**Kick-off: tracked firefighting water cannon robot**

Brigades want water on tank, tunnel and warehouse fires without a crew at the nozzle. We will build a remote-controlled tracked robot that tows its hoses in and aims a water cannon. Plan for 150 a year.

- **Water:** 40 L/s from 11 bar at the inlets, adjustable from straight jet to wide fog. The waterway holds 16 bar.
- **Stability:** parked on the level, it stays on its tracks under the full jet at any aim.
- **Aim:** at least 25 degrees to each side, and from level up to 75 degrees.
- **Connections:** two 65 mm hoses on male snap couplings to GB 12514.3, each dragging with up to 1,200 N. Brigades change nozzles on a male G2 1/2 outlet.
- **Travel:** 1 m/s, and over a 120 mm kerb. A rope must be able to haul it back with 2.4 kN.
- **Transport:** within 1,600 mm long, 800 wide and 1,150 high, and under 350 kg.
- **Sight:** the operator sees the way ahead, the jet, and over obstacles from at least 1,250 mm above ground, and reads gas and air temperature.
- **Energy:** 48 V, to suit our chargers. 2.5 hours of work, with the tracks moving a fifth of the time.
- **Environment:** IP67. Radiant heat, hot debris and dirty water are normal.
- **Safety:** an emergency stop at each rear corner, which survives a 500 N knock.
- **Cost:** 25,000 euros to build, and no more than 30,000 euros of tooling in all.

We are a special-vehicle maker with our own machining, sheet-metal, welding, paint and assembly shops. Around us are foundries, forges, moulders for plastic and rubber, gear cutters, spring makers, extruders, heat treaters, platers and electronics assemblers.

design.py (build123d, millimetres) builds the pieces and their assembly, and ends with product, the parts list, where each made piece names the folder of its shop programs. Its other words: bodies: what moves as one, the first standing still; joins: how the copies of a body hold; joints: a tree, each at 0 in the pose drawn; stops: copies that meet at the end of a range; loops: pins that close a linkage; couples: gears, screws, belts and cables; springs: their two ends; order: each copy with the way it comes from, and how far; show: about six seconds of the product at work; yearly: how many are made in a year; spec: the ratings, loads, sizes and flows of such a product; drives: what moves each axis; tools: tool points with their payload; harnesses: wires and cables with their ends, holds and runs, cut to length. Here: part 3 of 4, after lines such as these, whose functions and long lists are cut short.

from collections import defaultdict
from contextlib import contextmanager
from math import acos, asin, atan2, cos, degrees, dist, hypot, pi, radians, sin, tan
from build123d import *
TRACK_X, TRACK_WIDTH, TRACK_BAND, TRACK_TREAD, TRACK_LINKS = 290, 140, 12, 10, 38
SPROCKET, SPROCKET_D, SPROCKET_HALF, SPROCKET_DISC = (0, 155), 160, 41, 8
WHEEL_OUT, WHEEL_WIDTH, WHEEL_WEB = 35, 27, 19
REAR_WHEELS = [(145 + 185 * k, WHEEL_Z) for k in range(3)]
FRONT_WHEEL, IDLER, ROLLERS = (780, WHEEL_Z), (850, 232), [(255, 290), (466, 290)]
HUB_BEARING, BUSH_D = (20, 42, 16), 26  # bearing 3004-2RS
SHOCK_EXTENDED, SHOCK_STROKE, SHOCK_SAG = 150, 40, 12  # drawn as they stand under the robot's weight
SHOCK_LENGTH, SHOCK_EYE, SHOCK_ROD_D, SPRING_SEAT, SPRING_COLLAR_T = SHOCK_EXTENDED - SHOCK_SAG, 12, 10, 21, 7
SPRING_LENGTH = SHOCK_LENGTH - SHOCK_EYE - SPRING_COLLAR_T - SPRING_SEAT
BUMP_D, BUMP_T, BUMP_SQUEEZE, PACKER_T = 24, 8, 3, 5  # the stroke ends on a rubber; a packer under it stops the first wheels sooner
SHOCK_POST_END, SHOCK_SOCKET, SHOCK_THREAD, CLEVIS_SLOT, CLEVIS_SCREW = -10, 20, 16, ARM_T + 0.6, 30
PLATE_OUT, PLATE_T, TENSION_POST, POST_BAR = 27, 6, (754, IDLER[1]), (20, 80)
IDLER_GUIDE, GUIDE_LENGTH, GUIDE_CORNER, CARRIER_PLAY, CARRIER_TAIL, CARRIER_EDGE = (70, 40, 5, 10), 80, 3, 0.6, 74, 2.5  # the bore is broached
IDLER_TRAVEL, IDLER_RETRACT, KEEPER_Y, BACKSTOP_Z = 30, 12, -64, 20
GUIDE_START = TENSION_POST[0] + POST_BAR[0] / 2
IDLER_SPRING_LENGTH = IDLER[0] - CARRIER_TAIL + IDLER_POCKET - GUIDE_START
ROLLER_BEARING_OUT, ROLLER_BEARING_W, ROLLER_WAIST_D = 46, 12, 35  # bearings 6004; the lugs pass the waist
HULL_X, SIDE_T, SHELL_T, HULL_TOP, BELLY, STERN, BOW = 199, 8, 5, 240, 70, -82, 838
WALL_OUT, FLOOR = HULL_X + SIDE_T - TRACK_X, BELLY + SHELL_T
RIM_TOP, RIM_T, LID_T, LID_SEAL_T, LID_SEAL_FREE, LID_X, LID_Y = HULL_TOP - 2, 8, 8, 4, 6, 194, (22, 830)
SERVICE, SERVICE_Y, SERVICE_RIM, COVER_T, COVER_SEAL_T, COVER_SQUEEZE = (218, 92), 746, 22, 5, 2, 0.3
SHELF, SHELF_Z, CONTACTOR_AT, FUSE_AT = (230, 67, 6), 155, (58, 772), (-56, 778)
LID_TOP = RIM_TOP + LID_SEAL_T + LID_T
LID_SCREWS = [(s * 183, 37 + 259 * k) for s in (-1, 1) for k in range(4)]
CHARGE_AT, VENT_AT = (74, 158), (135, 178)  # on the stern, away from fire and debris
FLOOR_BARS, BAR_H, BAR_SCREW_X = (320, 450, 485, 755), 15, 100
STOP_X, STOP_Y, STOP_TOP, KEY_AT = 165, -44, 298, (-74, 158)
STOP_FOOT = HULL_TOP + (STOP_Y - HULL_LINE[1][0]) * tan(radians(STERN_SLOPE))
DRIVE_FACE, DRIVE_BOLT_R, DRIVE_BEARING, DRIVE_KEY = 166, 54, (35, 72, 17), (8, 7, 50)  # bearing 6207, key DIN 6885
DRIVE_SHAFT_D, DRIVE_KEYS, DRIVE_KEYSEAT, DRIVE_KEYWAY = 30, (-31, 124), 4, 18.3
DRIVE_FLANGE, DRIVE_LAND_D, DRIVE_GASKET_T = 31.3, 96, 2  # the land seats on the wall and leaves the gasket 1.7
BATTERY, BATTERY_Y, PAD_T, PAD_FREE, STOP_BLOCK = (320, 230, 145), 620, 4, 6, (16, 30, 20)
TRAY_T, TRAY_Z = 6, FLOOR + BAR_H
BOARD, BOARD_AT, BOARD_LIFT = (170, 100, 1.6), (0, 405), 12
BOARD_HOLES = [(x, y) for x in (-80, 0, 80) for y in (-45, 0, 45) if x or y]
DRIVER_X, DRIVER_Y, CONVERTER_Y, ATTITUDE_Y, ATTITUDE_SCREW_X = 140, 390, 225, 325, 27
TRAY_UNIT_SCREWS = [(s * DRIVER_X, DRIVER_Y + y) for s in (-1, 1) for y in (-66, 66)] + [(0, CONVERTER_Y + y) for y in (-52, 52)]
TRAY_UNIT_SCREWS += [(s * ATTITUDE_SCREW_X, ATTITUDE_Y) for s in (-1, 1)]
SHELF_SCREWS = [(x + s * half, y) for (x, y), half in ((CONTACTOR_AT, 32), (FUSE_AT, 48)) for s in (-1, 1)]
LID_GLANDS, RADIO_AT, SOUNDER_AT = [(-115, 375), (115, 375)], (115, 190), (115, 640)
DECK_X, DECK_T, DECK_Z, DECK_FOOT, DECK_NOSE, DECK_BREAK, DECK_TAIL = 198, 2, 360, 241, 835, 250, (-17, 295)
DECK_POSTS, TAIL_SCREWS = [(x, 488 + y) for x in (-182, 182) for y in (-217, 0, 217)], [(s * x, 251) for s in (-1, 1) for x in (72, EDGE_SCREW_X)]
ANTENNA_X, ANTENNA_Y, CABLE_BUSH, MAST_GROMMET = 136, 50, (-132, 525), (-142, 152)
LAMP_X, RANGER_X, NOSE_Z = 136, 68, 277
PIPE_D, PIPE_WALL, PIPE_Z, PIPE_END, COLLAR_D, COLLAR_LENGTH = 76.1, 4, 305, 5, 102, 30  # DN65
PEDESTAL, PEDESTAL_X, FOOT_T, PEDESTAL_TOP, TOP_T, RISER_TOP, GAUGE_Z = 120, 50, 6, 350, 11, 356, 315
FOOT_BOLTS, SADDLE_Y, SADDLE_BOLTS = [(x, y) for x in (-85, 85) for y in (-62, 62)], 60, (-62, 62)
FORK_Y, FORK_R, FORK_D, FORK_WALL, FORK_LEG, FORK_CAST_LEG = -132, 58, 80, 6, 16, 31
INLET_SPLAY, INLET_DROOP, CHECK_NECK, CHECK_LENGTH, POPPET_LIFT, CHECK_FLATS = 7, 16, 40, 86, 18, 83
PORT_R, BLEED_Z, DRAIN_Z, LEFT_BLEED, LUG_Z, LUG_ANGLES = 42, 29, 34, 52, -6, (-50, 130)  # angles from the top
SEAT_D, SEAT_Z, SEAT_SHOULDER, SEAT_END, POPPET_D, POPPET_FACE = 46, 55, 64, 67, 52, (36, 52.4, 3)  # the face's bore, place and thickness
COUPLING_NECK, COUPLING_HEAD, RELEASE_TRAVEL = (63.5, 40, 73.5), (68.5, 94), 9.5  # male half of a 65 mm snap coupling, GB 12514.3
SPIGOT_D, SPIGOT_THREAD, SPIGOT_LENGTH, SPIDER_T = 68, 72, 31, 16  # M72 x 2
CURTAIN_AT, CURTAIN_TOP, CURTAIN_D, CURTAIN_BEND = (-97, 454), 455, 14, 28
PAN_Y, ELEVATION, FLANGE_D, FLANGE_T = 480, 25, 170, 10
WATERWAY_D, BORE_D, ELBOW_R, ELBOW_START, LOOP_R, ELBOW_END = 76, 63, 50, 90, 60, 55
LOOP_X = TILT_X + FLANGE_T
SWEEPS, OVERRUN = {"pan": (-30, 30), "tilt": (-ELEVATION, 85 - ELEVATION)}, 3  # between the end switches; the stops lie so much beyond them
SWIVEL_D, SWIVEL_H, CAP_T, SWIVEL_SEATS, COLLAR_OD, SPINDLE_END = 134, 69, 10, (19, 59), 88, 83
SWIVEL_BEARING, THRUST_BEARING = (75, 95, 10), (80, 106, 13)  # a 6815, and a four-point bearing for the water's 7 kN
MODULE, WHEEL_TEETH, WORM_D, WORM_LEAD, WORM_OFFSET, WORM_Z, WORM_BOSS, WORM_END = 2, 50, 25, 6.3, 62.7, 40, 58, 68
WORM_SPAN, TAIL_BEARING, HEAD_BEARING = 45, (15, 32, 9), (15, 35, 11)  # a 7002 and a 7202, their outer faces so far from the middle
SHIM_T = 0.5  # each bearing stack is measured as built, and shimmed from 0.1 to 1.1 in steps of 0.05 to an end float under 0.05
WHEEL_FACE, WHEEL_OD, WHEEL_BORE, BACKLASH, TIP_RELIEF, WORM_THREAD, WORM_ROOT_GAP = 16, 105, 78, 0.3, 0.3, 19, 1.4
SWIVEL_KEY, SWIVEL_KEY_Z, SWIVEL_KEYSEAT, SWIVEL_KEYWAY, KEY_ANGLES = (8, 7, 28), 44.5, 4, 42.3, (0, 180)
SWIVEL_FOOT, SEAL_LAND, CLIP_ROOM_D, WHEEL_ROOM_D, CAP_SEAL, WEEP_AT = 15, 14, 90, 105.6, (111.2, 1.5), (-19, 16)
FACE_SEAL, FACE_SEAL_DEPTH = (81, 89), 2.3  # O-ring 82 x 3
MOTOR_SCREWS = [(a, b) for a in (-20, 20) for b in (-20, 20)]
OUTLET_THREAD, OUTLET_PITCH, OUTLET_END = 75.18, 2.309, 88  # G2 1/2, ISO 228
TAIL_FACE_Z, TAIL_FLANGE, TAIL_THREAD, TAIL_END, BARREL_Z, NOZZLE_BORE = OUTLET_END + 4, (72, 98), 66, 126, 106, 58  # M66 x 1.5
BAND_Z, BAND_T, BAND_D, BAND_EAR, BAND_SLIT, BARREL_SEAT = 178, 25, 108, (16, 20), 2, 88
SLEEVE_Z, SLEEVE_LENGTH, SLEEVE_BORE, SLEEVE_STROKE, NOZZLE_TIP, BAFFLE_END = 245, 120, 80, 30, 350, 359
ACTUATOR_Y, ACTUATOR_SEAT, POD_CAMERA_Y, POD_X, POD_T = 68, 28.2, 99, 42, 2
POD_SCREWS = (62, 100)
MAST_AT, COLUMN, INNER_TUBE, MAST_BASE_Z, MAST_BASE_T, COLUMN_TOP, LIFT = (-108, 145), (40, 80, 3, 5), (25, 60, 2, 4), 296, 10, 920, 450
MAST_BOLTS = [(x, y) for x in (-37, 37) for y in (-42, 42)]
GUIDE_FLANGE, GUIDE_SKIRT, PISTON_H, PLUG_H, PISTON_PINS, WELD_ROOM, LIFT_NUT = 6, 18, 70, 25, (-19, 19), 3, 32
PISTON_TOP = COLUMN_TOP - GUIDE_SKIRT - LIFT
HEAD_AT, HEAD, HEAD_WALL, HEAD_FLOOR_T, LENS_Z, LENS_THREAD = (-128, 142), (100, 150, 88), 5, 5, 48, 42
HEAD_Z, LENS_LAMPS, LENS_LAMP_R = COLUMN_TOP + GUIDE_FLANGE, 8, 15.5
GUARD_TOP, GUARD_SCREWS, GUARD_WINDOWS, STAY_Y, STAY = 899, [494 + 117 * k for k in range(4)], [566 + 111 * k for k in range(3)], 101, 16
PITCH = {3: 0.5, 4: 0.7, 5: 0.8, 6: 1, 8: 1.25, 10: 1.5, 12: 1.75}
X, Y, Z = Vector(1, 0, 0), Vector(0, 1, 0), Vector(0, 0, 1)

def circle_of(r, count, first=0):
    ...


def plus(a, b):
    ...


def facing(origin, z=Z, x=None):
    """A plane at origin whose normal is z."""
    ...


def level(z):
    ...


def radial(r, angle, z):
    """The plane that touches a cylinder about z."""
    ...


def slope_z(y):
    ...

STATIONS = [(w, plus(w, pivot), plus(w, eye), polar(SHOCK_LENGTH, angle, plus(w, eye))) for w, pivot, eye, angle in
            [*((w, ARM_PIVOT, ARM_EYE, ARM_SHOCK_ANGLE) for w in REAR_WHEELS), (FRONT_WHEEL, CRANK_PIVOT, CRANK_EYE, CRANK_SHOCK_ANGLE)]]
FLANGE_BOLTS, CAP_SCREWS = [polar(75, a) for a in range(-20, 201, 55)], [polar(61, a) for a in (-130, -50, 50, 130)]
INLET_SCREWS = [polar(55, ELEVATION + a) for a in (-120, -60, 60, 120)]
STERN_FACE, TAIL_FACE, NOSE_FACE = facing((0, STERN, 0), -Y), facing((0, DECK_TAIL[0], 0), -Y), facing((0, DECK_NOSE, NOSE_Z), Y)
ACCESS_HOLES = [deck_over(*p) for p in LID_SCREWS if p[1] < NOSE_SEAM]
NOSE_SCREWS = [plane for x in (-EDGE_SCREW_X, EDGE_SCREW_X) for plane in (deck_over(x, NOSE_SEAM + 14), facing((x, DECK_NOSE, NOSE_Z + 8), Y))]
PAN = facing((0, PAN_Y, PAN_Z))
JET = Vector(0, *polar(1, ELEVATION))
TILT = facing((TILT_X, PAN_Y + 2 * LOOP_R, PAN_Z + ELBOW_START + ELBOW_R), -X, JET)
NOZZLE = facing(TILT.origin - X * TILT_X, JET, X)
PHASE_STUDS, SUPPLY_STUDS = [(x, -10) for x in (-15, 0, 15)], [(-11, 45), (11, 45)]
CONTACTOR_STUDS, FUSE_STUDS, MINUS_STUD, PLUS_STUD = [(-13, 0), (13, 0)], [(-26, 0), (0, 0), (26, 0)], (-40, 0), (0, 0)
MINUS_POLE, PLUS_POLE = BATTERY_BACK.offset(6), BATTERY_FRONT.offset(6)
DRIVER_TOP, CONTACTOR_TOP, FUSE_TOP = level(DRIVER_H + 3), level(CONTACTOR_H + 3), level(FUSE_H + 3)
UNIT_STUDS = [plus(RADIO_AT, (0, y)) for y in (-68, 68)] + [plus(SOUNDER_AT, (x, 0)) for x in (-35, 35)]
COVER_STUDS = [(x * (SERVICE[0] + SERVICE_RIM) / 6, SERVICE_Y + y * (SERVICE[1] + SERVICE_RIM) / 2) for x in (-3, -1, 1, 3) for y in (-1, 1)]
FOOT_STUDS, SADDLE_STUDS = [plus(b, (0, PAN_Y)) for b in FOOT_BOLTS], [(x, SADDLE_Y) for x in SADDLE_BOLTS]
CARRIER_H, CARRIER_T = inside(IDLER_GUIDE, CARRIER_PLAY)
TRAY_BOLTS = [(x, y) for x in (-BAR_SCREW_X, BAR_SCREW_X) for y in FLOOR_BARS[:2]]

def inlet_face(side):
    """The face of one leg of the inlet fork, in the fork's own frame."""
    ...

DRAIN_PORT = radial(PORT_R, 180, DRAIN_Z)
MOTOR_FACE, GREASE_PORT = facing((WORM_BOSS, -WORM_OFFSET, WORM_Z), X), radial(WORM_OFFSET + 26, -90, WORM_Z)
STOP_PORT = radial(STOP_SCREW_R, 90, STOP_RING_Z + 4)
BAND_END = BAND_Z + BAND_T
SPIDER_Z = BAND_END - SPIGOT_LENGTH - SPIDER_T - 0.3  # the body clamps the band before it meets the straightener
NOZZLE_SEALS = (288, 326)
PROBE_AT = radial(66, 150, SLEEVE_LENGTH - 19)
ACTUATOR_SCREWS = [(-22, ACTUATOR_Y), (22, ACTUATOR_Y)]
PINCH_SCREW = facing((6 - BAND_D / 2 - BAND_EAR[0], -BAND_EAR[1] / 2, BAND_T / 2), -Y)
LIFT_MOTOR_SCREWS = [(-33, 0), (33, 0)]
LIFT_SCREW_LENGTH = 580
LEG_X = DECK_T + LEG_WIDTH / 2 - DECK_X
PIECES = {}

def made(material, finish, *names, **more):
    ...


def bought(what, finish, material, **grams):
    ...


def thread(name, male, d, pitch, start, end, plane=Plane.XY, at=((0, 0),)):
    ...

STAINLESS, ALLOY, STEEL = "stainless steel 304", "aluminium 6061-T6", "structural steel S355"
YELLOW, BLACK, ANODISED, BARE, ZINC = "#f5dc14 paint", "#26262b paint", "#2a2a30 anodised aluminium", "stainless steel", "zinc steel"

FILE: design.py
made(STAINLESS, BARE, "Hull shell", "Hull rim", "Floor bar", "Fuse shelf", "Lid", "Service cover", "Tow eye", "Key boss", "Stop post", "Pedestal",
     "Pedestal foot", "Pedestal top", "Feed pipe", "Riser", "Gauge boss", "Pipe saddle", "Baffle stem", "Cable bush", "Antenna boss", "Lid boss", "Stop block", "Deck lug", "Deck post", "Mast spacer")
made(STAINLESS, BLACK, "Hull side", "Pivot pin", "Shock post", "Post gusset", "Roller pin", "Tension post", "Idler guide")
made(STAINLESS, YELLOW, "Inlet collar", "Collar foot", "Inlet fork", "Curtain pipe")
made(STAINLESS, "#46363a paint", "Check housing", "Left check housing", "Inlet lug", "Base flange")
made(STEEL, BLACK, "Swing arm", "Bell crank", "Side plate", "End washer")
made("steel C45", BLACK, "Sprocket half", "Drive housing", "Road wheel", "Idler wheel")
made("steel C45", "#3a3a40 zinc steel", "Axle", "Axle spacer", "Roller spacer")
made("alloy steel 42CrMo4", "nickel", "Drive shaft")  # bar supplied hardened and tempered
made("alloy steel 42CrMo4", "blackened steel", "Pan worm", "Tilt worm")  # they run in grease
made("steel C45", "blackened steel", "Stop ring")
made("phosphor bronze", "bronze", "Pivot bush")
made(ALLOY, ANODISED, "Roller", "Idler carrier", "Spring collar", "Valve seat", "Spider", "Poppet", "Hand knob", "Swivel nut", "Barrel tail", "Barrel", "Nozzle body", "Baffle")
made(ALLOY, "#3c3e44 anodised aluminium", "Hub cap", "Roller cap")
made(ALLOY, YELLOW, "Swivel housing", "Swivel cap", "Tilt flange", "Outlet nipple", "Conduit eye", "Nozzle band")
made(ALLOY, "aluminium", "Mast base", "Head floor", "Lens bezel", "Tray")
made("aluminium 6063-T6", "aluminium", "Column", "Inner tube")
made("aluminium 5052-H32", YELLOW, "Pod shell", "Pod cheek")
made("aluminium A356", YELLOW, "Swivel elbow", "Return bend")
made("aluminium A356", BLACK, "Pattern sleeve")
made("aluminium A356", "#aab0c0 paint", "Head housing")
made("steel DC01", YELLOW, "Deck top", "Nose panel", "Deck apron", "Mast plinth", "Pipe tunnel", "Left skirt", "Right skirt", "Mast guard")
made("steel DC01", ZINC, "Battery strap")

made(STEEL, YELLOW, "Guard stay", "Stay leg", "Nose lug")
made("acetal (POM)", "black plastic", "Lift piston", "Guide collar")
made("rubber EPDM", "black rubber", "Head gasket", "Outlet gasket", "Drive gasket", "Service gasket", "Poppet face")
made("foam", "black rubber", "Lid gasket", "Battery pad")  # closed-cell silicone sponge
made("spring steel", "#44464c paint", "Coil spring", "Corner spring", "Front spring", "Idler spring")
made(STAINLESS, BARE, "Poppet spring")
made("FR4", "green plastic", "Control board")
bought("rubber track belt 140 x 60.5 x 38 links, 18 mm drive lugs, aramid cord, flame-retardant", "#303036 rubber", "rubber", Track=8900)
bought("shock absorber 150 mm, 40 mm working stroke, rebound cushion, bump stop with packers, eye and tapped clevis", BLACK, "steel", Shock_body=230, Shock_rod=150, Bump_rubber=3.5, Bump_packer=15)
PIECES["Bump rubber"].update(finish="black rubber", material="rubber NR")
bought("brushless geared motor 48 V 1800 W 3000 rpm, right-angle planetary reducer 22:1, 24 V brake, Hall sensors and encoder", "black paint", "steel", Track_motor=14000, Track_motor_output=700)
bought("planetary geared motor 24 V 50 W 75 rpm 4 N m, IP67, with position sensor and end switches", BLACK, "aluminium", Swivel_motor=900, Swivel_motor_output=45)
bought("lead screw linear actuator 24 V 15 W 400 N, 30 mm, IP67, with potentiometer and end switches", BLACK, "aluminium", Sleeve_actuator=210, Sleeve_actuator_rod=50)
bought("worm geared motor 24 V 40 W 300 rpm, IP67, with lead screw Tr16x4, thrust bearing, position sensor and end switches", "steel", "steel", Lift_motor=850, Lift_screw=760)
bought("lithium-ion battery pack 48 V 60 Ah with protection (BMS), thermistor, enable input and fused 15 A charging port", "#2b4a78 paint", "steel", Battery=20000)
bought("brushless motor driver 48 V 50 A, 80 A peak, CAN, with precharge and brake output", "aluminium", "aluminium", Traction_driver=650)
bought("DC-DC converter 48 V to 24 V 360 W", "aluminium", "aluminium", Converter=420)
bought("gyro-stabilised pitch and roll sensor 24 V 1 W, CAN", "black plastic", "aluminium", Attitude_sensor=60)
bought("DC contactor 48 V 150 A, coil 24 V 4 W", "black plastic", "PBT-GF30", Contactor=330)
bought("fuse block 58 V with two 50 A fuses on one feed stud, and a separate 10 A fuse", "red plastic", "PBT-GF30", Main_fuse=160)
bought("radio modem and four-channel video encoder 24 V 15 W, with a short-circuit-proof 12 V supply on each camera port, IP67", "aluminium", "aluminium", Radio=520)
bought("running alarm sounder 24 V 3 W, IP67", "black plastic", "ABS", Sounder=80)
# Panel units come with their own sealing rings, which are not drawn
bought("emergency stop switch M22, normally closed, 24 V 3 A, IP67, with sealing ring", "#c4183c plastic", "PC", Stop_button=45)
bought("key switch M22 48 V 2 A, IP67, with sealing ring, key and tag", "chrome", "brass", Key_switch=70, Key_tag=20)
PIECES["Key tag"]["finish"] = "#0f8068 plastic"
bought("charging socket 58 V 20 A, M22, IP67, with sealing ring and metal cap", "nickel", "brass", Charging_socket=70)
bought("membrane pressure vent M20 x 1.5, IP67, with sealing ring", BARE, "stainless steel", Vent=35)
bought("membrane pressure vent M12 x 1, IP67, with sealing ring", BARE, "stainless steel", Head_vent=22)
bought("blanking grommet 13 x 2", "#f5dc14 rubber", "silicone", Access_plug=0.5)
bought("bonded seal 8.7 x 14 x 1, stainless", BARE, "stainless steel", Bonded_seal=0.7)  # its rubber lip is not drawn
bought("split sleeve grommet 17 x 14 x 12", "black rubber", "rubber EPDM", Eye_grommet=1.5)
bought("spring pin ISO 8752 4x24, stainless", BARE, "stainless spring steel 301", Piston_pin=1.5)
bought("multi-cable gland M25 x 1.5, split insert, IP68, with sealing ring", "nickel", "brass", Lid_gland=55)
bought("split cable grommet 36 x 14", "black rubber", "rubber EPDM", Bush_insert=14)
bought("cable grommet 16 x 12", "black rubber", "rubber EPDM", Grommet=1)
bought("bond-on cable tie mount 19 x 19, heat-stabilised", "black plastic", "PA6", Tie_mount=1)  # bonded with epoxy
bought("cable gland cap M16 x 1.5 with bend relief", "black plastic", "PA6", Cable_boot=35)
bought("whip antenna 620 mm, M8 x 1 coaxial foot", "#70747c paint", "stainless steel", Antenna=125)
bought("bulkhead antenna mount M12 x 1 with SMA jack", "nickel", "brass", Antenna_base=20)
bought("LED lamp 24 V 10 W, IP67, M20 stem", "chrome", "aluminium", Lamp=130)
bought("ultrasonic range sensor 24 V 1 W, IP67, M20", "black plastic", "PBT-GF30", Ranger=25)
bought("driving camera 12 V 2 W, IP67, M20 stem", BLACK, "aluminium", Front_camera=110)
bought("bullet camera 12 V 1 W, IP67, M20 stem", BLACK, "aluminium", Nozzle_camera=45)
bought("infrared camera 12 V 3 W, sealed M42 nose", "#14161c plastic", "aluminium", Head_camera=170)
bought("flammable gas, temperature and humidity sensor 5 V, sintered cap, M12 x 1", BARE, "stainless steel", Gas_sensor=18)
bought("sensor and camera hub 12 V 2 W, Ethernet, M16 cable entry", "black plastic", "aluminium", Sensor_hub=110)
bought("temperature probe Pt1000, M6", BLACK, "stainless steel", Heat_probe=8)
bought("solenoid valve 24 V 6 W 16 bar with flat fan spray head, M14 x 1.5", "brass", "brass", Curtain_valve=210)
bought("double-row ball bearing 3004-2RS C3 20x42x16", "steel", "steel", Hub_bearing_inner=35, Hub_bearing_outer=55)
bought("ball bearing 6207-2RS C3 35x72x17", "steel", "steel", Drive_bearing_inner=100, Drive_bearing_outer=190)
bought("stainless ball bearing 6815-2RS C3 75x95x10", "steel", "stainless steel", Swivel_bearing_inner=60, Swivel_bearing_outer=90)
bought("four-point contact ball bearing K08013XP0 80x106x13", "steel", "steel", Thrust_bearing_inner=130, Thrust_bearing_outer=160)
bought("angular contact ball bearing 7002 15x32x9", "steel", "steel", Worm_bearing_inner=11, Worm_bearing_outer=19)
bought("angular contact ball bearing 7202 15x35x11", "steel", "steel", Worm_head_bearing_inner=17, Worm_head_bearing_outer=28)
bought("throated worm wheel, module 2, 50 teeth, for a single-start 25 mm worm, bored 78 H7 with two keyways", "bronze", "phosphor bronze", Worm_wheel=475)
bought("fire hose snap coupling GB 12514.3, 65 mm male half with release ring, 2 1/2 inch BSPP male thread, 25 bar", ANODISED, "aluminium", Hose_coupling=450, Release_ring=40)
bought("automatic drain valve M12 x 1.5 with sealing ring, 16 bar, open below 0.3 bar", BARE, "stainless steel", Drain_valve=22)
bought("pressure transmitter 0 to 16 bar, 24 V 1 W, CAN, IP67, M12 x 1.5 with sealing ring", BARE, "stainless steel", Pressure_transmitter=70)
bought("grease nipple DIN 71412 A M6, stainless", BARE, "stainless steel", Grease_nipple=3)
bought("circlip DIN 472 42x1.75", "blackened steel", "spring steel", Hub_circlip=6)
bought("circlip DIN 471 75x2.5, stainless", "steel", "stainless spring steel 301", Spindle_circlip=24)
bought("shim ring set DIN 988 25x35, 0.1 to 1.1, chosen to fit", "steel", "steel", Worm_shim=2)
bought("laminated shim ring 90x94.8, in layers of 0.05, peeled to fit", BARE, "stainless steel", Spindle_shim=4)
bought("double-lip shaft seal 35x62x8 NBR", "black rubber", "rubber NBR", Shaft_seal=25)
bought("parallel key DIN 6885 A 8x7x50", "steel", "steel", Drive_key=21)
bought("parallel key DIN 6885 A 8x7x28", "steel", "steel", Wheel_key=12)
bought("shoulder screw ISO 7379 10x40 M8", "blackened steel", "steel", Upper_shock_screw=39)
bought("shoulder screw ISO 7379 10x30 M8", "blackened steel", "steel", Lower_shock_screw=33)
for name, what in {"Roller bearing inner": "BEARING 6004", "Roller bearing outer": "BEARING 6004",
                   "Thin nut M20": "ISO4035 M20x1.5", "Thin nut M12": "ISO4035 M12", "Standoff": "STANDOFF M3x12", "Bleed plug": "ISO4017 M8x10",
                   **{f"Lock nut M{d}": f"ISO7040 M{d}" for d in (6, 8, 10)}, **{f"Washer M{d}": f"ISO7089 M{d}" for d in (3, 6, 8, 10)}}.items():
    PIECES[name] = {"bought": what, "finish": BARE}
for size in ("70x3", "74x3", "82x3", "106x2", "85x2", "64x2", "44x3", "31x2", "18x2", "9.5x1.5"):
    PIECES[f"O-ring {size}"] = {"bought": f"ORING {size}", "material": "rubber NBR"}
PIECES["Hub circlip"]["flexible"] = PIECES["Spindle circlip"]["flexible"] = True

thread("Shock body", True, 30, 1.5, SHOCK_LENGTH - SHOCK_EYE - 18, SHOCK_LENGTH - SHOCK_EYE)
thread("Shock rod", False, 8, 1.25, -CLEVIS_SLOT / 2, -26, Plane.YZ)
thread("Spring collar", False, 30, 1.5, -4, SPRING_COLLAR_T)
thread("Upper shock screw", True, 8, 1.25, -40, -53)
thread("Lower shock screw", True, 8, 1.25, -30, -43)
thread("Track motor", False, 8, 1.25, 0, -18, at=circle_of(DRIVE_BOLT_R, 6))
for name, face, studs, length in (("Battery", MINUS_POLE, [MINUS_STUD], 14), ("Battery", PLUS_POLE, [PLUS_STUD], 14), ("Main fuse", FUSE_TOP, FUSE_STUDS, 11),
                                  ("Contactor", CONTACTOR_TOP, CONTACTOR_STUDS, 11), ("Traction driver", DRIVER_TOP, PHASE_STUDS + SUPPLY_STUDS, 11)):
    thread(name, True, 6, 1, 0, length, face, studs)
thread("Key boss", False, 22, 1.5, 0, 20)
thread("Lens bezel", False, LENS_THREAD, 1.5, 0, 12)
thread("Stop button", True, 22, 1.5, 0, -10)
thread("Key switch", True, 22, 1.5, 0, -14)
thread("Lid gland", True, 25, 1.5, 0, -8)
thread("Charging socket", True, 22, 1.5, 0, -10)
thread("Vent", True, 20, 1.5, 0, -16)
thread("Head vent", True, 12, 1, 0, -HEAD_FLOOR_T)
thread("Antenna base", True, 12, 1, 0, -7)
thread("Antenna base", True, 8, 1, 6, 14)
thread("Antenna", False, 8, 1, 6, 16)
for name in ("Lamp", "Ranger", "Front camera"):
    thread(name, True, 20, 1.5, 0, -22)
for name in ("Check housing", "Left check housing"):
    thread(name, False, OUTLET_THREAD, OUTLET_PITCH, SEAT_SHOULDER + 5, CHECK_LENGTH)
thread("Drain valve", True, 12, 1.5, 0, -7)
thread("Gauge boss", False, 12, 1.5, -16, 0)
thread("Pressure transmitter", True, 12, 1.5, 0, -12)
thread("Grease nipple", True, 6, 1, 0, -5)
thread("Hose coupling", True, OUTLET_THREAD, OUTLET_PITCH, SEAT_END + 4 - CHECK_LENGTH, 0)
thread("Curtain pipe", True, CURTAIN_D, 1.5, CURTAIN_TOP - PIPE_Z - 15, CURTAIN_TOP - PIPE_Z)
thread("Curtain valve", False, CURTAIN_D, 1.5, -12, 0)
thread("Outlet nipple", True, OUTLET_THREAD, OUTLET_PITCH, OUTLET_END - 20, OUTLET_END)
thread("Swivel nut", False, OUTLET_THREAD, OUTLET_PITCH, OUTLET_END - 19, OUTLET_END - 2)
thread("Barrel tail", True, TAIL_THREAD, 1.5, BARREL_Z - 3, TAIL_END - 4)
thread("Barrel", False, TAIL_THREAD, 1.5, BARREL_Z, TAIL_END - 4)
thread("Barrel", False, SPIGOT_THREAD, 2, BAND_END - 17, BAND_END - 0.5)
thread("Nozzle body", True, SPIGOT_THREAD, 2, BAND_END - 17, BAND_END - 4)
thread("Baffle stem", True, 10, 1.5, SPIDER_Z - 15, SPIDER_Z + 4)
thread("Baffle stem", True, 10, 1.5, NOZZLE_TIP - 9, BAFFLE_END)
thread("Baffle", False, 10, 1.5, NOZZLE_TIP - 12, BAFFLE_END)
thread("Heat probe", True, 6, 1, 0, -6)
thread("Sleeve actuator rod", False, 6, 1, SLEEVE_Z - 12, SLEEVE_Z)
thread("Nozzle camera", True, 20, 1.5, 0, -14)
thread("Lift motor", False, 4, 0.7, 0, -8, at=LIFT_MOTOR_SCREWS)
thread("Lift screw", True, 16, 4, 20, LIFT_SCREW_LENGTH)
thread("Lift piston", False, 16, 4, -PISTON_H, LIFT_NUT - PISTON_H)
thread("Head camera", True, LENS_THREAD, 1.5, 0, HEAD_WALL + 12)
thread("Gas sensor", True, 12, 1, 0, -9)
thread("Cable boot", False, 16, 1.5, 0, 15)
thread("Sensor hub", True, 16, 1.5, 0, -18)

# ---------------------------------------------------------------- assembly, in the order of work

PLACES, BODIES = defaultdict(list), defaultdict(list, chassis=[])
JOINS, JOINTS, STOPS, LOOPS, COUPLES, SPRINGS, DRIVES, STEPS = [], [], [], [], [], [], [], [[]]


def place(name, at, body="chassis"):
    PLACES[name].append(at.location if isinstance(at, Plane) else at)
    BODIES[body].append(f"{name}-{len(PLACES[name])}")
    return BODIES[body][-1]


def placed(copy, plane):
    name, number = copy.rsplit("-", 1)
    return Plane(PLACES[name][int(number) - 1] * plane.location)


def put(copies, way=None, travel=150, **more):
    STEPS[-1].append({"put": copies, **({"from": way, "travel": travel} if way is not None else {}), **more})


def fit(name, at, way=None, travel=150, body="chassis", weld=(), press=(), **more):
    """Places one copy, or a list of them, as the next step."""
    copies = [place(name, a, body) for a in (at if isinstance(at, list) else [at])]
    put(copies, way, travel, **more)
    JOINS.extend([c, other, kind] for c in copies for kind, others in (("weld", weld), ("press", press)) for other in others)
    return copies if isinstance(at, list) else copies[0]


@contextmanager
def bench(name, way=None, travel=150, **more):
    """What is fitted inside is built aside, then put on as one."""
    STEPS.append([])
    yield
    steps = STEPS.pop()
    STEPS[-1].append({"group": name, "steps": steps})
    put(["@" + name], way, travel, **more)


def on(plane, point=(0, 0), z=0):
    return Plane(plane.from_local_coords((*point, z)), x_dir=plane.x_dir, z_dir=plane.z_dir)


def flipped(plane):
    return Plane(plane.origin, x_dir=plane.x_dir, z_dir=-plane.z_dir)


SCREW_NAMES = {"ISO4762": "Cap screw", "ISO7380": "Button screw", "ISO10642": "Countersunk screw", "ISO4017": "Bolt", "ISO4026": "Set screw"}


def locked(copy, nut_copy):
    JOINS.append([copy, nut_copy, "glue"])


def weld_studs(d, length, at, lid):
    name = f"Weld stud M{d}"
    bought(f"weld stud ISO 13918 M{d}x{length}, stainless", BARE, STAINLESS, **{name: round(0.005 * d * d * length, 1)})
    thread(name, True, d, PITCH[d], 2, length)
    fit(name, [Pos(*p, LID_TOP) for p in at], Z, 30, weld=[lid])


def lock_nuts(d, z, at, washer):
    fit(f"Washer M{d}", [Pos(*p, z) for p in at], Z, 25)
    fit(f"Lock nut M{d}", [Pos(*p, z + washer) for p in at], Z, 25)


def screws(standard, d, length, plane, at=((0, 0),), body="chassis", path=None):
    name = f"{SCREW_NAMES[standard]} M{d}x{length}"
    PIECES[name] = {"bought": f"{standard} M{d}x{length}", "finish": "blackened steel" if d >= 10 else BARE, "material": STAINLESS}
    return fit(name, [on(plane, p) for p in at], body=body, **({"path": path} if path else {"way": plane.z_dir, "travel": length + 5}))


def bearing(name, at, inner_body, outer_body, way, travel=60):
    rings = [place(f"{name} inner", at, inner_body), place(f"{name} outer", at, outer_body)]
    put(rings, way, travel)
    return rings


def joint(name, kind, parent, body, at, axis, **more):
    JOINTS.append({"name": name, "type": kind, "on": parent, "moves": body, "at": at, "axis": axis, **more})


def beside(side, point, out=0):
    return facing((side * (TRACK_X + out), *point), X * side)


TIES = {}


def tie_mount(name, base, at, normal, along, *way_in):
    copy = fit("Tie mount", facing(at, normal, along), path=[normal * 15, *way_in])
    JOINS.append([copy, base, "glue"])
    TIES[name] = copy, facing(at, normal, along)


SIDES = {"left": -1, "right": 1}


def build_hull():
    shell = fit("Hull shell", Plane.XY)
    fit("Floor bar", [Pos(0, y, FLOOR) for y in FLOOR_BARS], Z, 250, weld=[shell])
    fit("Stop block", [Pos(s * ((BATTERY[0] + STOP_BLOCK[0]) / 2 + 1), BATTERY_Y + y, FLOOR) for s in (-1, 1) for y in (-80, 80)], Z, 250, weld=[shell])
    fit("Fuse shelf", level(SHELF_Z), Z, weld=[shell])
    walls = []
    for label, side in SIDES.items():
        with bench(f"{label} wall", X * side):
            walls.append(fit("Hull side", Plane.YZ.offset(HULL_X if side > 0 else -HULL_X - SIDE_T)))
            pins = {name: fit(name, [beside(side, p) for p in points], X * side, weld=walls[-1:])
                    for name, points in (("Pivot pin", [s[1] for s in STATIONS]), ("Shock post", [s[3] for s in STATIONS]), ("Roller pin", ROLLERS))}
            for (_, _, eye, top), post in zip(STATIONS, pins["Shock post"]):
                along = beside(side, eye).origin - beside(side, top).origin
                fit("Post gusset", facing(beside(side, top, WALL_OUT).origin, (X * side).cross(along), X * side), X * side, weld=[walls[-1], post])
            post = fit("Tension post", facing(beside(side, TENSION_POST).origin, Z, X * side), X * side, weld=walls[-1:])
            fit("Idler guide", facing(beside(side, (GUIDE_START, IDLER[1])).origin, Y, Z), Y, weld=[post])
        JOINS.append([walls[-1], shell, "weld"])
    with bench("rim", Z):
        rim = fit("Hull rim", level(RIM_TOP - RIM_T))
        fit("Lid boss", [Pos(*p, RIM_TOP) for p in LID_SCREWS], -Z, 30, weld=[rim])
    JOINS.extend([rim, other, "weld"] for other in (shell, *walls))
    fit("Deck lug", [on(TAIL_FACE, p, -DECK_T) for p in TAIL_SCREWS], Z, weld=[shell])
    fit("Tow eye", facing((-5, STERN, KEY_AT[1]), X), -Y, weld=[shell])
    fit("Key boss", [on(STERN_FACE, at) for at in (KEY_AT, CHARGE_AT)], -Y, weld=[shell])
    fit("Stop post", [Pos(side * STOP_X, STOP_Y, STOP_FOOT) for side in (-1, 1)], Z, weld=[shell])
    fit("Vent", on(STERN_FACE, VENT_AT), -Y, 30)
    fit("Thin nut M20", flipped(on(STERN_FACE, VENT_AT, -SHELL_T)), path=[Y * 200, Z * 200])


def fit_track_drives():
    faces = {label: facing((side * DRIVE_FACE, *SPROCKET), X * side) for label, side in SIDES.items()}
    key_at = lambda face, middle: facing(face.from_local_coords((DRIVE_SHAFT_D / 2 - DRIVE_KEYSEAT, 0, middle)), Y, X)
    for label, face in faces.items():
        out, body = face.z_dir, f"{label} sprocket"
        with bench(f"{label} output", path=[-out * 175, Y * 200, Z * 250]):
            housing = fit("Drive housing", face)
            with bench(f"{label} shaft", -out, 200):
                shaft = fit("Drive shaft", face, body=body)
                for z, way in ((3, -out), (54, out)):
                    inner, outer = bearing("Drive bearing", face.offset(z), body, "chassis", way, 130)
                    JOINS.extend([[inner, shaft, "press"], [outer, housing, "press"]])
                fit("Drive key", key_at(face, DRIVE_KEYS[0]), Y, 40, body, press=[shaft])  # keys are tapped into P9 keyseats, drawn size on size
            fit("Shaft seal", face.offset(73), out, press=[housing])  # its rubber case is drawn as fitted
            fit("Drive key", key_at(face, DRIVE_KEYS[1]), Y, 70, body, press=[shaft])
            fit("Drive gasket", face.offset(DRIVE_FLANGE - 0.15), out)
    for label, face in faces.items():
        out, body = face.z_dir, f"{label} sprocket"
        motor = [place("Track motor", face), place("Track motor output", face, body)]
        put(motor, path=[-out * 64, Y * 130, Z * 250])
        wall, bolts = beside(out.X, SPROCKET, WALL_OUT), circle_of(DRIVE_BOLT_R, 6)
        fit("Bonded seal", [on(wall, p) for p in bolts], out, 20)
        screws("ISO4762", 8, 55, wall.offset(1), bolts)
        middle = beside(out.X, SPROCKET)
        fit("Sprocket half", flipped(middle), out, body=body)
        joint(f"{label} track", "hinge", "chassis", body, middle.origin, -X)
        DRIVES.append({"joint": f"{label} track", "by": motor, "rated": 118, "peak": 225, "speed": 815, "brake": True})


def fit_wheel(name, hub, way, body):
    face = facing(hub.origin + way * WHEEL_OUT, way)
    copy = fit(name, face, way, 60, body)
    fit("Hub cap", face.offset(WHEEL_WEB), way, 40, body)
    locked(*screws("ISO10642", 10, 25, face.offset(WHEEL_WEB + 10), body=body), next(c for c in BODIES[body] if c.startswith("Axle-")))
    return copy


def build_hub(carrier, carrier_body, hub, wheel_name, body):
    """Bearing, circlip, live axle and inner wheel."""
    seat = facing(hub.origin - X * HUB_BEARING[2] / 2, X)
    inner, outer = bearing("Hub bearing", seat, body, carrier_body, X)
    JOINS.append([fit("Hub circlip", seat.offset(HUB_BEARING[2]), X, 30, carrier_body), carrier, "snap"])
    fit("Axle", hub, -hub.z_dir, 100, body, press=[inner])
    JOINS.append([outer, carrier, "press"])
    fit_wheel(wheel_name, hub, -hub.z_dir, body)
    joint(body, "hinge", carrier_body, body, hub.origin, -X)


def arm_swing(pivot, eye, top, travel):
    """Degrees that the arm rises from its place at rest while the shock closes by travel."""
    a, b = dist(pivot, eye), dist(pivot, top)
    angle = lambda length: degrees(acos((a * a + b * b - length * length) / (2 * a * b)))
    return round(angle(SHOCK_LENGTH) - angle(SHOCK_LENGTH - travel), 2)


def fit_station(name, side, centre, pivot, eye, top):
    out, arm, front = X * side, f"{name} arm", centre == FRONT_WHEEL
    stroke = [-SHOCK_SAG, SHOCK_STROKE - SHOCK_SAG - PACKER_T * front]
    swing = [arm_swing(pivot, eye, top, travel) for travel in stroke]
    joint(arm, "hinge", "chassis", arm, beside(side, pivot).origin, X if front else -X, range=swing)  # a wheel drops only where the ground falls away
    low, high = beside(side, eye).origin, beside(side, top).origin
    strut, case, piston = facing(low, high - low, out), f"{name} shock", f"{name} shock rod"
    with bench(arm, out):
        lever = fit("Bell crank" if front else "Swing arm", facing(beside(side, centre).origin, X), body=arm)
        fit("Pivot bush", beside(side, pivot), out, 50, arm, press=[lever])
        build_hub(lever, arm, beside(side, centre), "Road wheel", f"{name} wheel")
        with bench(case, strut.z_dir, 40):
            shock = [place("Shock body", strut, case), place("Shock rod", strut, piston)]
            packers = [place("Bump packer", strut.offset(SPRING_SEAT), piston)] if front else []
            rubber = place("Bump rubber", strut.offset(SPRING_SEAT + PACKER_T * front), piston)
            put([*shock, *packers, rubber])
            spring = fit("Front spring" if front else "Corner spring" if centre == REAR_WHEELS[0] else "Coil spring", strut.offset(SPRING_SEAT), strut.z_dir)
            fit("Spring collar", strut.offset(SPRING_SEAT + SPRING_LENGTH), strut.z_dir, 50, case)
        locked(fit("Lower shock screw", beside(side, eye, CLEVIS_SCREW - CLEVIS_SLOT / 2), out, 60, piston), shock[1])
    locked(fit("Upper shock screw", beside(side, top, -SHOCK_POST_END), out, 60), shock[0].replace("body", "post"))
    joint(case, "hinge", "chassis", case, high, X)
    joint(piston, "slide", case, piston, low, strut.z_dir, range=stroke)
    LOOPS.append({"between": [piston, arm], "at": low, "axis": X})
    STOPS.extend({"joint": arm, "at": at, "between": [shock[0], other]} for at, other in zip(swing, (shock[1], rubber)))
    SPRINGS.append({"copy": spring, "from": [piston, strut.offset(SPRING_SEAT).origin], "to": [case, strut.offset(SPRING_SEAT + SPRING_LENGTH).origin]})


def fit_tensioner(label, side):
    body, hub = f"{label} tensioner", beside(side, IDLER)
    seat = facing(beside(side, (GUIDE_START, IDLER[1])).origin, Y)
    with bench(body, Y):
        carrier = fit("Idler carrier", facing(hub.origin, X), body=body)
        build_hub(carrier, body, hub, "Idler wheel", f"{label} idler")
        spring = fit("Idler spring", seat, -Y, 60)
    keeper, = screws("ISO4762", 6, 12, facing(hub.origin + Vector(0, KEEPER_Y, -CARRIER_H / 2), -Z), body=body)
    locked(keeper, carrier)
    tail = facing(hub.origin + Vector(0, -CARRIER_TAIL, BACKSTOP_Z), -Y)
    with bench(f"{label} back stop", -Y, 40):
        bolt, = screws("ISO4017", 12, 50, tail.offset(50))
        fit("Thin nut M12", tail.offset(IDLER_RETRACT + POST_BAR[0]), Y, 40)
    joint(body, "slide", "chassis", body, hub.origin, Y, range=[0, IDLER_TRAVEL], holds_by="load")
    STOPS.extend([{"joint": body, "at": 0, "between": [carrier, bolt]}, {"joint": body, "at": IDLER_TRAVEL, "between": [keeper, carrier.replace("carrier", "guide")]}])
    SPRINGS.append({"copy": spring, "from": ["chassis", seat.origin], "to": [body, seat.offset(IDLER_SPRING_LENGTH).origin]})


def fit_running_gear(label, side):
    out, riders = X * side, []
    stations = {f"{label} {k + 1}": s for k, s in enumerate(STATIONS)}
    fit_tensioner(label, side)
    for name, station in stations.items():
        fit_station(name, side, *station)
    fit("Side plate", Plane.YZ.offset(side * (TRACK_X + PLATE_OUT + PLATE_T / 2) - PLATE_T / 2), out)
    for _, pivot, _, _ in STATIONS:
        screws("ISO7380", 10, 20, beside(side, pivot, PLATE_OUT + PLATE_T))
    screws("ISO7380", 8, 16, beside(side, TENSION_POST, PLATE_OUT + PLATE_T))
    for k, centre in enumerate(ROLLERS):
        body, hub = f"{label} roller {k + 1}", beside(side, centre)
        with bench(body, out):
            roller = fit("Roller", hub, body=body)
            for way in (out, -out):
                _, outer = bearing("Roller bearing", facing(hub.origin + way * ROLLER_BEARING_OUT, way), "chassis", body, way)
                JOINS.append([outer, roller, "press"])
                if way == out:
                    fit("Roller spacer", hub, -out)
        cap = hub.offset(ROLLER_BEARING_OUT + ROLLER_BEARING_W)
        fit("Roller cap", cap, out, 40)
        locked(*screws("ISO10642", 10, 25, cap.offset(10)), roller.replace("Roller", "Roller pin"))
        joint(body, "hinge", "chassis", body, hub.origin, -X)
        riders.append((body, roller))
    # The endless belt goes on from the side before the outer wheels and sprocket half. With its bolt backed off, the idler gives it 17 mm of slack, and lifting the first wheel 20 more.
    track = fit("Track", Plane.YZ.offset(side * TRACK_X), in_place="wound")
    middle, driven = beside(side, SPROCKET), f"{label} sprocket"
    sprocket = fit("Sprocket half", middle, out, body=driven)
    fit("End washer", middle.offset(SPROCKET_HALF), out, body=driven)
    locked(*screws("ISO4017", 12, 30, middle.offset(SPROCKET_HALF + 5), body=driven), BODIES[driven][0])
    for body, name, centre in [*((f"{n} wheel", "Road wheel", s[0]) for n, s in stations.items()), (f"{label} idler", "Idler wheel", IDLER)]:
        fit("Axle spacer", beside(side, centre), out, 80, body)
        riders.append((body, fit_wheel(name, beside(side, centre), out, body)))
    COUPLES.extend({"follows": body, "drive": f"{label} track", "between": [copy, sprocket], "belt": track} for body, copy in riders)


TRAY_TOP, LUG_T = level(TRAY_Z + TRAY_T), 1.5
TERMINALS = [("Battery-1", MINUS_POLE, [MINUS_STUD], [3]), ("Battery-1", PLUS_POLE, [PLUS_STUD], [2]), ("Main fuse-1", FUSE_TOP, FUSE_STUDS, [1] * 3),
             ("Contactor-1", CONTACTOR_TOP, CONTACTOR_STUDS, [1] * 2), *((f"Traction driver-{k}", DRIVER_TOP, PHASE_STUDS + SUPPLY_STUDS, [1] * 5) for k in (1, 2))]


def fit_electrics():
    put([place(name, on(STERN_FACE, KEY_AT, 20).location * Rot(0, 0, -20)) for name in ("Key switch", "Key tag")], -Y, 40)
    fit("Charging socket", on(STERN_FACE, CHARGE_AT, 20), -Y, 30)
    battery = fit("Battery", Pos(0, BATTERY_Y, FLOOR), Z, 250)
    straps = (-BAR_SCREW_X, BAR_SCREW_X)
    JOINS.extend([pad, battery, "glue"] for pad in fit("Battery pad", [Pos(x, BATTERY_Y, FLOOR + BATTERY[2] + (PAD_T - PAD_FREE) / 2) for x in straps], Z))
    fit("Battery strap", [Pos(x, BATTERY_Y, TRAY_Z) for x in straps], Z, 250)
    screws("ISO4762", 6, 12, level(TRAY_Z + 2), [(x, y) for x in straps for y in FLOOR_BARS[2:]])
    with bench("tray", Z, 250):
        tray = fit("Tray", level(TRAY_Z))
        fit("Standoff", [Pos(*plus(BOARD_AT, h), TRAY_Z) for h in BOARD_HOLES], -Z, 30, press=[tray])  # self-clinching
        fit("Traction driver", [on(TRAY_TOP, (side * DRIVER_X, DRIVER_Y)) for side in (-1, 1)], Z)
        fit("Converter", on(TRAY_TOP, (0, CONVERTER_Y)), Z)
        fit("Attitude sensor", on(TRAY_TOP, (0, ATTITUDE_Y)), Z)
        screws("ISO4762", 4, 8, TRAY_TOP.offset(3), TRAY_UNIT_SCREWS)
        board = on(level(TRAY_Z), BOARD_AT, BOARD_LIFT)
        fit("Control board", board, Z)
        screws("ISO4762", 3, 8, board.offset(BOARD[2]), BOARD_HOLES)
    screws("ISO4762", 6, 16, TRAY_TOP, TRAY_BOLTS)
    shelf = level(SHELF_Z + SHELF[2])
    fit("Contactor", on(shelf, CONTACTOR_AT), Z)
    fit("Main fuse", on(shelf, FUSE_AT), Z)
    screws("ISO4762", 4, 8, shelf.offset(3), SHELF_SCREWS)
    for name, x in (("left", -68), ("right", -42), ("aux", -16), ("coil", 40)):
        for k, y in enumerate((665, 565), 1):
            tie_mount(f"{name} {k}", battery, (x, y, FLOOR + BATTERY[2]), Z, Y)
    for name, motor, side, z in (("charge", "Track motor-2", 1, 155), ("stop", "Track motor-2", 1, 185), ("key", "Track motor-1", -1, 185)):
        for k, (x, y) in enumerate(((45, 210), (45, 126), (36, 6)), 1):
            tie_mount(f"{name} {k}", motor, (side * x, y, z), -X * side, Y, Y * 70)
    fit("Stop button", [Pos(side * STOP_X, STOP_Y, STOP_TOP) for side in (-1, 1)], Z, 50)
    for unit, face, studs, lugs in TERMINALS:
        for stud, count in zip(studs, lugs):
            seat = placed(unit, on(face, stud, LUG_T * count))
            fit("Lock nut M6", seat, seat.z_dir, 20)  # on the ring lugs of its cables
    fit("Lid gasket", level(RIM_TOP + (LID_SEAL_T - LID_SEAL_FREE) / 2), Z)
    with bench("lid", Z):
        lid = fit("Lid", level(LID_TOP - LID_T))
        for d, length, at in ((6, 16, UNIT_STUDS + COVER_STUDS), (8, 25, SADDLE_STUDS), (10, 25, FOOT_STUDS)):
            weld_studs(d, length, at, lid)
        fit("Deck post", [Pos(*p, LID_TOP) for p in DECK_POSTS], Z, 30, weld=[lid])
        fit("Mast spacer", [Pos(*plus(MAST_AT, b), LID_TOP) for b in MAST_BOLTS], Z, 30, weld=[lid])
        fit("Stop block", Pos(LEG_X, STAY_Y, LID_TOP), Z, 30, weld=[lid])
    screws("ISO4762", 8, 20, level(LID_TOP), LID_SCREWS)
    fit("Lid gland", [Pos(*g, LID_TOP) for g in LID_GLANDS], Z, 30)
    fit("Radio", Pos(*RADIO_AT, LID_TOP), Z)
    fit("Sounder", Pos(*SOUNDER_AT, LID_TOP), Z)
    lock_nuts(6, LID_TOP + 3, UNIT_STUDS, 1.6)
    cover = LID_TOP + COVER_SEAL_T - COVER_SQUEEZE
    fit("Service gasket", level(LID_TOP - COVER_SQUEEZE / 2), Z, 30)
    fit("Service cover", level(cover), Z, 30)
    lock_nuts(6, cover + COVER_T, COVER_STUDS, 1.6)
    for name, x, y in (("side", 145, 515), ("nose", 30, 640)):
        tie_mount(name, "Lid-1", (x, y, LID_TOP), Z, Y)
    for name, y in (("head", 325), ("lift", 350), ("nozzle", 375)):
        tie_mount(name, "Lid-1", (40, y, LID_TOP), Z, X)


FORK_AT = Vector(0, FORK_Y, PIPE_Z)
INLETS = {label: facing(FORK_AT + inlet_face(side).origin, inlet_face(side).z_dir, Z).offset(CHECK_NECK) for label, side in SIDES.items()}

def fit_inlet(label, face, housing):
    """Check valve, coupling, bleed screw and drain valve."""
    out, body, release = face.z_dir, f"{label} check valve", f"{label} release ring"
    spider = fit("Spider", face.offset(6), out, press=[housing])
    spring = fit("Poppet spring", face.offset(6 + SPIDER_T), out)
    with bench(body, out):
        poppet = fit("Poppet", face, body=body)
        rubber = fit("Poppet face", face.offset(POPPET_FACE[1]), out, 20, body)
    with bench(f"{label} seat", out):
        seat = fit("Valve seat", face)
        fit("O-ring 64x2", face.offset(SEAT_Z + 5), -out, 20)
    fit("Outlet gasket", face.offset(SEAT_END - 0.5), out, 40)
    coupling = [place("Hose coupling", face.offset(CHECK_LENGTH)), place("Release ring", face.offset(CHECK_LENGTH), release)]
    put(coupling, out, 40)
    bleed, drain = placed(housing, radial(PORT_R, LEFT_BLEED * (label == "left"), BLEED_Z)), placed(housing, DRAIN_PORT)
    fit("Bonded seal", bleed, bleed.z_dir, 15)
    fit("Bleed plug", bleed.offset(1), bleed.z_dir, 15)
    fit("Drain valve", drain, drain.z_dir, 15)
    joint(body, "slide", "chassis", body, face.origin, -out, range=[0, POPPET_LIFT], holds_by="load")
    joint(release, "slide", "chassis", release, face.offset(CHECK_LENGTH + COUPLING_NECK[2]).origin, -out, range=[0, RELEASE_TRAVEL], holds_by="hand")
    STOPS.extend([{"joint": body, "at": 0, "between": [rubber, seat]}, {"joint": body, "at": POPPET_LIFT, "between": [poppet, spider]}])
    STOPS.extend({"joint": release, "at": at, "between": coupling} for at in (0, RELEASE_TRAVEL))
    SPRINGS.append({"copy": spring, "from": ["chassis", face.offset(6 + SPIDER_T).origin], "to": [body, face.offset(48).origin]})


def fit_waterway():
    rear, corner, gauge = facing((0, PIPE_END, PIPE_Z), -Y), (0, PAN_Y, PIPE_Z), facing((0, PAN_Y + 50, GAUGE_Z), Y)
    # the mitre and both branches are welded while they lie open, before the flange and the stand
    with bench("waterway", Z):
        pipe = fit("Feed pipe", facing(corner, -Y, -Z))
        riser = fit("Riser", facing(corner, Z, Y), Z, weld=[pipe])
        fit("Gauge boss", gauge, Y, weld=[riser])
        fit("Curtain pipe", Pos(*CURTAIN_AT, PIPE_Z), -X, weld=[pipe])
        flange = fit("Pedestal top", Pos(0, PAN_Y, PEDESTAL_TOP), Z, weld=[riser])
        webs = fit("Pedestal", [facing((side * PEDESTAL_X, PAN_Y, 0), X) for side in (-1, 1)], -Z, weld=[flange])
        fit("Pedestal foot", Pos(0, PAN_Y, LID_TOP), -Z, weld=webs)
        fit("Pipe saddle", facing((0, SADDLE_Y, LID_TOP), -Y), -Z, weld=[pipe])
        collar = fit("Inlet collar", rear, -Y, weld=[pipe])
        fork = fit("Inlet fork", Pos(FORK_AT), -Y, weld=[collar])
        fit("Collar foot", rear.offset(COLLAR_LENGTH - 7), -Z, weld=[collar])
        housings = [fit(name, face, face.z_dir, weld=[fork]) for name, face in zip(("Left check housing", "Check housing"), INLETS.values())]
        for angle in LUG_ANGLES:
            lug_seat = placed(housings[0], radial(PORT_R, angle, LUG_Z))
            fit("Inlet lug", lug_seat, lug_seat.z_dir, 10, weld=housings[:1])
    lock_nuts(10, LID_TOP + FOOT_T, FOOT_STUDS, 2)
    lock_nuts(8, LID_TOP + 10, SADDLE_STUDS, 1.6)
    fit("Pressure transmitter", gauge, Y, 20)
    for (label, face), housing in zip(INLETS.items(), housings):
        fit_inlet(label, face, housing)


def fit_column():
    base = on(level(MAST_BASE_Z), MAST_AT)
    with bench("column", Z):
        plate = fit("Mast base", base)
        fit("Column", base.offset(MAST_BASE_T), Z, weld=[plate])
        motor = [place("Lift motor", base), place("Lift screw", base, "lift screw")]
        put(motor, -Z, LIFT_SCREW_LENGTH + 10)
        screws("ISO4762", 4, 16, base.offset(MAST_BASE_T), LIFT_MOTOR_SCREWS)
    screws("ISO4762", 6, 20, base.offset(MAST_BASE_T), MAST_BOLTS)
    joint("lift", "slide", "chassis", "mast", (*MAST_AT, PISTON_TOP), Z, range=[0, LIFT])
    joint("lift screw", "hinge", "chassis", "lift screw", base.origin, Z)
    DRIVES.append({"joint": "lift", "by": motor, "rated": 400, "peak": 600, "speed": 20})  # the screw locks itself


def fit_deck():
    feet = [Pos(side * ANTENNA_X, ANTENNA_Y, slope_z(ANTENNA_Y) + 10) for side in (-1, 1)]
    # the antennas' leads are plugged while the deck still hangs a hand's breadth above the lid
    with bench("deck", Z, 720):
        top = fit("Deck top", Plane.XY)
        tunnel = fit("Pipe tunnel", Plane.XY, -Z, weld=[top])
        apron = fit("Deck apron", Plane.XY, -X, weld=[tunnel])
        plinth = fit("Mast plinth", Plane.XY, Z, weld=[top, apron])
        left = fit("Left skirt", Plane.YZ.offset(-DECK_X), -X, weld=[top, plinth, apron])
        right = fit("Right skirt", Plane.YZ.offset(DECK_X - DECK_T), X, weld=[top])
        for plane in NOSE_SCREWS:
            fit("Nose lug", plane.offset(-DECK_T), Y, 60, weld=[left if plane.origin.X < 0 else right])
        for side, sheet in ((-1, apron), (1, top)):
            fit("Antenna boss", Pos(side * ANTENNA_X, ANTENNA_Y, slope_z(ANTENNA_Y)), Z, weld=[sheet])
        bush = fit("Cable bush", Pos(*CABLE_BUSH, DECK_Z), Z, weld=[top])
        fit("Grommet", Pos(*MAST_GROMMET, DECK_Z), Z, 10)
        fit("Guard stay", Pos(DECK_T + STAY / 2 - DECK_X, STAY_Y, 0), Z, weld=[plinth])
        fit("Stay leg", facing((LEG_X, STAY_Y, 0), -Y), -Z, weld=[plinth, left])
        fit("Antenna base", feet, Z, 30)
    with bench("nose", Y, 60):
        fit("Nose panel", Plane.XY)
        for name, xs in (("Lamp", (-LAMP_X, LAMP_X)), ("Ranger", (-RANGER_X, RANGER_X)), ("Front camera", (0,))):
            fit(name, [on(NOSE_FACE, (x, 0)) for x in xs], Y, 40)
            fit("Thin nut M20", [on(flipped(NOSE_FACE), (x, 0), DECK_T) for x in xs], -Y, 30)
    for plane in NOSE_SCREWS:
        screws("ISO7380", 6, 12, plane)
    screws("ISO7380", 6, 12, level(DECK_Z), DECK_POSTS)
    screws("ISO7380", 6, 12, TAIL_FACE, TAIL_SCREWS)
    for k, plane in enumerate(ACCESS_HOLES):
        JOINS.append([fit("Access plug", plane, plane.z_dir, 15), top if k else apron, "snap"])
    JOINS.append([fit("Bush insert", Pos(*CABLE_BUSH, DECK_Z), Z, 30), bush, "snap"])
    for k in range(4):
        tie_mount(f"column {k + 1}", "Column-1", (MAST_AT[0] - COLUMN[0] / 2, MAST_GROMMET[1], 410 + 145 * k), -X, Z)
    tie_mount("stay", "Guard stay-1", (DECK_T + STAY - DECK_X, STAY_Y, 830), X, Z)
    fit("Antenna", feet, Z, 15)


def build_spindle(name, frame, elbow, fixed):
    """Cap, bearings, stop ring, worm wheel and seals on an elbow's spindle."""
    back = -frame.z_dir
    fit("O-ring 85x2", frame.offset(SWIVEL_SEATS[1] + THRUST_BEARING[2] + 4), back, 90, name)
    housing = fit("Swivel cap", frame, back, 90, fixed).replace("cap", "housing")
    upper = bearing("Thrust bearing", frame.offset(SWIVEL_SEATS[1]), name, fixed, back, 80)
    fit("O-ring 106x2", frame.offset(SWIVEL_H - CAP_SEAL[1] / 2), back, 80, fixed)
    for angle in KEY_ANGLES:
        seat = placed(elbow, radial(WHEEL_BORE / 2 - SWIVEL_KEYSEAT, angle, SWIVEL_KEY_Z))
        fit("Wheel key", seat, seat.z_dir, 40, name, press=[elbow])  # P9 keyseat
    fit("Stop ring", frame.location * Rot(0, 0, 180 * (name == "tilt")), back, 70, name)
    fit("Worm wheel", frame.offset(WORM_Z), back, 70, name)
    lower = bearing("Swivel bearing", frame.offset(SWIVEL_SEATS[0]), name, fixed, back)
    JOINS.append([fit("Spindle circlip", frame.offset(SWIVEL_SEATS[0] - 2.5), back, 30, name), elbow, "snap"])
    fit("O-ring 70x3", frame.offset(7), back, 20, name)
    JOINS.extend(pair for inner, outer in (upper, lower) for pair in ([inner, elbow, "press"], [outer, housing, "press"]))


def close_swivel(name, frame, fixed):
    """Housing, stop screw, worm and gearmotor. The case is packed with grease."""
    along, body = frame.x_dir, f"{name} worm"
    axis = facing(frame.from_local_coords((0, -WORM_OFFSET, WORM_Z)), along, frame.y_dir)
    phased, limits = Plane(axis.location * Rot(0, 0, 180)), [SWEEPS[name][0] - OVERRUN, SWEEPS[name][1] + OVERRUN]
    with bench(f"{name} housing", -frame.z_dir, 90):
        housing = fit("Swivel housing", frame, body=fixed)
        JOINS.append([bearing("Worm bearing", axis.offset(-WORM_SPAN), body, fixed, along, 120)[1], housing, "press"])
        fit("Spindle shim", frame.offset(SWIVEL_SEATS[0] - SHIM_T), frame.z_dir, 60, fixed)
        fit("Grease nipple", placed(housing, GREASE_PORT), -frame.y_dir, 10, fixed)
    screws("ISO7380", 6, 20, frame.offset(SWIVEL_H + CAP_T), CAP_SCREWS, fixed, [frame.z_dir * 130])
    fit("Bonded seal", placed(housing, STOP_PORT), frame.y_dir, 10, fixed)
    stop, = screws("ISO4762", 8, 20, placed(housing, STOP_PORT).offset(1), body=fixed)
    fit("O-ring 82x3", frame.offset(FACE_SEAL_DEPTH / 2), -frame.z_dir, 20, fixed)
    # the worm's tail and the head bearing's outer ring are push fits, and the motor's pilot sets that ring through the shim
    with bench(body, along, 160, lead=WORM_LEAD, at=axis.origin):
        screw_copy = fit(body.capitalize(), phased, body=body)
        fit("O-ring 9.5x1.5", axis.offset(-50), -along, 40, body)
        JOINS.append([bearing("Worm head bearing", axis.offset(WORM_SPAN - HEAD_BEARING[2]), body, fixed, along)[0], screw_copy, "press"])
    fit("Worm shim", axis.offset(WORM_SPAN), along, 40, fixed)
    with bench(f"{name} motor", along, 40):
        motor = [place("Swivel motor", axis.offset(WORM_BOSS), fixed), place("Swivel motor output", phased.offset(WORM_BOSS), body)]
        put(motor)
        fit("O-ring 31x2", axis.offset(WORM_BOSS - 5), -along, 20, fixed)
    screws("ISO4762", 4, 12, axis.offset(WORM_BOSS + 5), MOTOR_SCREWS, fixed)
    joint(name, "hinge", fixed, name, frame.offset(WORM_Z).origin, Z if name == "pan" else X, range=limits)
    joint(body, "hinge", fixed, body, axis.origin, along if name == "pan" else -along)
    STOPS.extend({"joint": name, "at": at, "between": [housing.replace("Swivel housing", "Stop ring"), stop]} for at in limits)
    COUPLES.append({"follows": body, "drive": name, "ratio": -WHEEL_TEETH, "between": [screw_copy, housing.replace("Swivel housing", "Worm wheel")]})
    DRIVES.append({"joint": name, "by": motor, "rated": 80, "peak": 110, "speed": 9})  # the worm locks itself
    return phased


CONDUIT_EYE = facing(NOZZLE.from_local_coords((ELBOW_R - 0.7, 0, ELBOW_R - 0.7)), -NOZZLE.y_dir, JET + X)


def fit_monitor():
    with bench("pan unit", Z):
        riser = fit("Swivel elbow", PAN, body="pan")
        # the flange is faced on the lone bend; a jig then holds it square to the spindle for the last seam
        with bench("return", X):
            bend = fit("Return bend", Pos(LOOP_X, PAN_Y + LOOP_R, TILT.origin.Z), body="pan")
            fit("Tilt flange", TILT, -X, 40, body="pan", weld=[bend])
        JOINS.append([bend, riser, "weld"])
        build_spindle("pan", PAN, riser, "chassis")
        worm_axis = close_swivel("pan", PAN, "chassis")
        fit("Base flange", PAN, -Z)
        screws("ISO10642", 8, 25, flipped(PAN).offset(FLANGE_T), [(x, -y) for x, y in INLET_SCREWS])
        fit("O-ring 82x3", PAN.offset(FACE_SEAL_DEPTH / 2 - FLANGE_T), -Z, 20)
    for x, y in FLANGE_BOLTS:
        screws("ISO4762", 8, 20, PAN, [(x, y)], path=[Z * 30, Vector(x, 75) * 2])
    knob = worm_axis.offset(-WORM_BOSS - 37)
    fit("Hand knob", knob, -X, 30, "pan worm")
    screws("ISO4026", 6, 12, facing(knob.from_local_coords((17, 0, 22)), knob.x_dir), body="pan worm")
    with bench("tilt unit", JET, 250):
        outlet = fit("Swivel elbow", TILT, body="tilt")
        fit("Outlet nipple", NOZZLE, JET, body="tilt", weld=[outlet])
        eye = fit("Conduit eye", CONDUIT_EYE.offset(-6), JET + X, 60, "tilt", weld=[outlet])
        JOINS.append([fit("Eye grommet", CONDUIT_EYE.offset(-6), CONDUIT_EYE.z_dir, 30, "tilt"), eye, "snap"])
        build_spindle("tilt", TILT, outlet, "pan")
        close_swivel("tilt", TILT, "pan")
    screws("ISO4762", 8, 25, flipped(TILT).offset(FLANGE_T), [(x, -y) for x, y in INLET_SCREWS], "pan")
    fit("Curtain valve", Pos(*CURTAIN_AT, CURTAIN_TOP), Z, 30)  # on thread sealant


def fit_nozzle():
    with bench("nozzle", JET, 60):
        tail = fit("Barrel tail", NOZZLE, body="tilt")
        fit("Swivel nut", NOZZLE, JET, 70, "tilt")
        barrel = fit("Barrel", NOZZLE, JET, 40, "tilt")
        locked(barrel, tail)  # on thread sealant
        with bench("straightener", JET):
            JOINS.append([fit("Spider", NOZZLE.offset(SPIDER_Z), body="tilt"), barrel, "press"])
            stem = fit("Baffle stem", NOZZLE, JET, body="tilt")
            fit("Lock nut M10", flipped(NOZZLE.offset(SPIDER_Z)), -JET, 30, "tilt")
        band = fit("Nozzle band", NOZZLE.offset(BAND_Z), JET, 200, "tilt")
        screws("ISO4762", 4, 20, placed(band, PINCH_SCREW), body="tilt")
        with bench("nozzle body", JET, 200):
            core = fit("Nozzle body", NOZZLE, body="tilt")
            fit("O-ring 64x2", NOZZLE.offset(BAND_END - SPIGOT_LENGTH + 5), -JET, 20, "tilt")
            fit("O-ring 74x3", [NOZZLE.offset(z) for z in NOZZLE_SEALS], JET, 80, "tilt")
        line = on(NOZZLE, (0, ACTUATOR_Y))
        actuator = [place("Sleeve actuator", line, "tilt"), place("Sleeve actuator rod", line, "sleeve")]
        put(actuator, -JET, 200)
        screws("ISO4762", 4, 12, flipped(NOZZLE.offset(BAND_Z - 4)), [(x, -y) for x, y in ACTUATOR_SCREWS], "tilt")
        fit("Nozzle camera", on(NOZZLE, (0, POD_CAMERA_Y), BAND_END), JET, 30, "tilt")
        with bench("pod", path=[JET * 16, NOZZLE.y_dir * 120]):
            shell = fit("Pod shell", NOZZLE, body="tilt")
            for side in (-1, 1):
                fit("Pod cheek", NOZZLE.location * Plane.YZ.offset(side * (POD_X + POD_T / 2) - POD_T / 2).location, X * side, body="tilt", weld=[shell])
        for side in (-1, 1):
            screws("ISO7380", 4, 10, facing(NOZZLE.from_local_coords((side * (POD_X + POD_T), 0, BAND_Z + BAND_T / 2)), X * side, NOZZLE.y_dir), [(y, 0) for y in POD_SCREWS], "tilt")
        sleeve = fit("Pattern sleeve", NOZZLE.offset(SLEEVE_Z), JET, body="sleeve")
        screws("ISO4762", 6, 16, line.offset(SLEEVE_Z + 8), body="sleeve")
        locked(fit("Baffle", NOZZLE, JET, 40, "tilt"), stem)
        fit("Heat probe", PROBE, PROBE.z_dir, 20, "sleeve")
        fit("Outlet gasket", NOZZLE.offset(OUTLET_END - 0.5), -JET, 40, "tilt")
    joint("pattern", "slide", "tilt", "sleeve", NOZZLE.offset(SLEEVE_Z).origin, JET, range=[0, SLEEVE_STROKE])
    STOPS.extend([{"joint": "pattern", "at": 0, "between": [sleeve, core]}, {"joint": "pattern", "at": SLEEVE_STROKE, "between": actuator}])
    DRIVES.append({"joint": "pattern", "by": actuator, "rated": 400, "peak": 500, "speed": 7})  # the screw locks itself


PROBE = Plane(NOZZLE.offset(SLEEVE_Z).location * PROBE_AT.location)
HEAD_BASE = on(level(HEAD_Z + HEAD_FLOOR_T + 1.2), HEAD_AT)
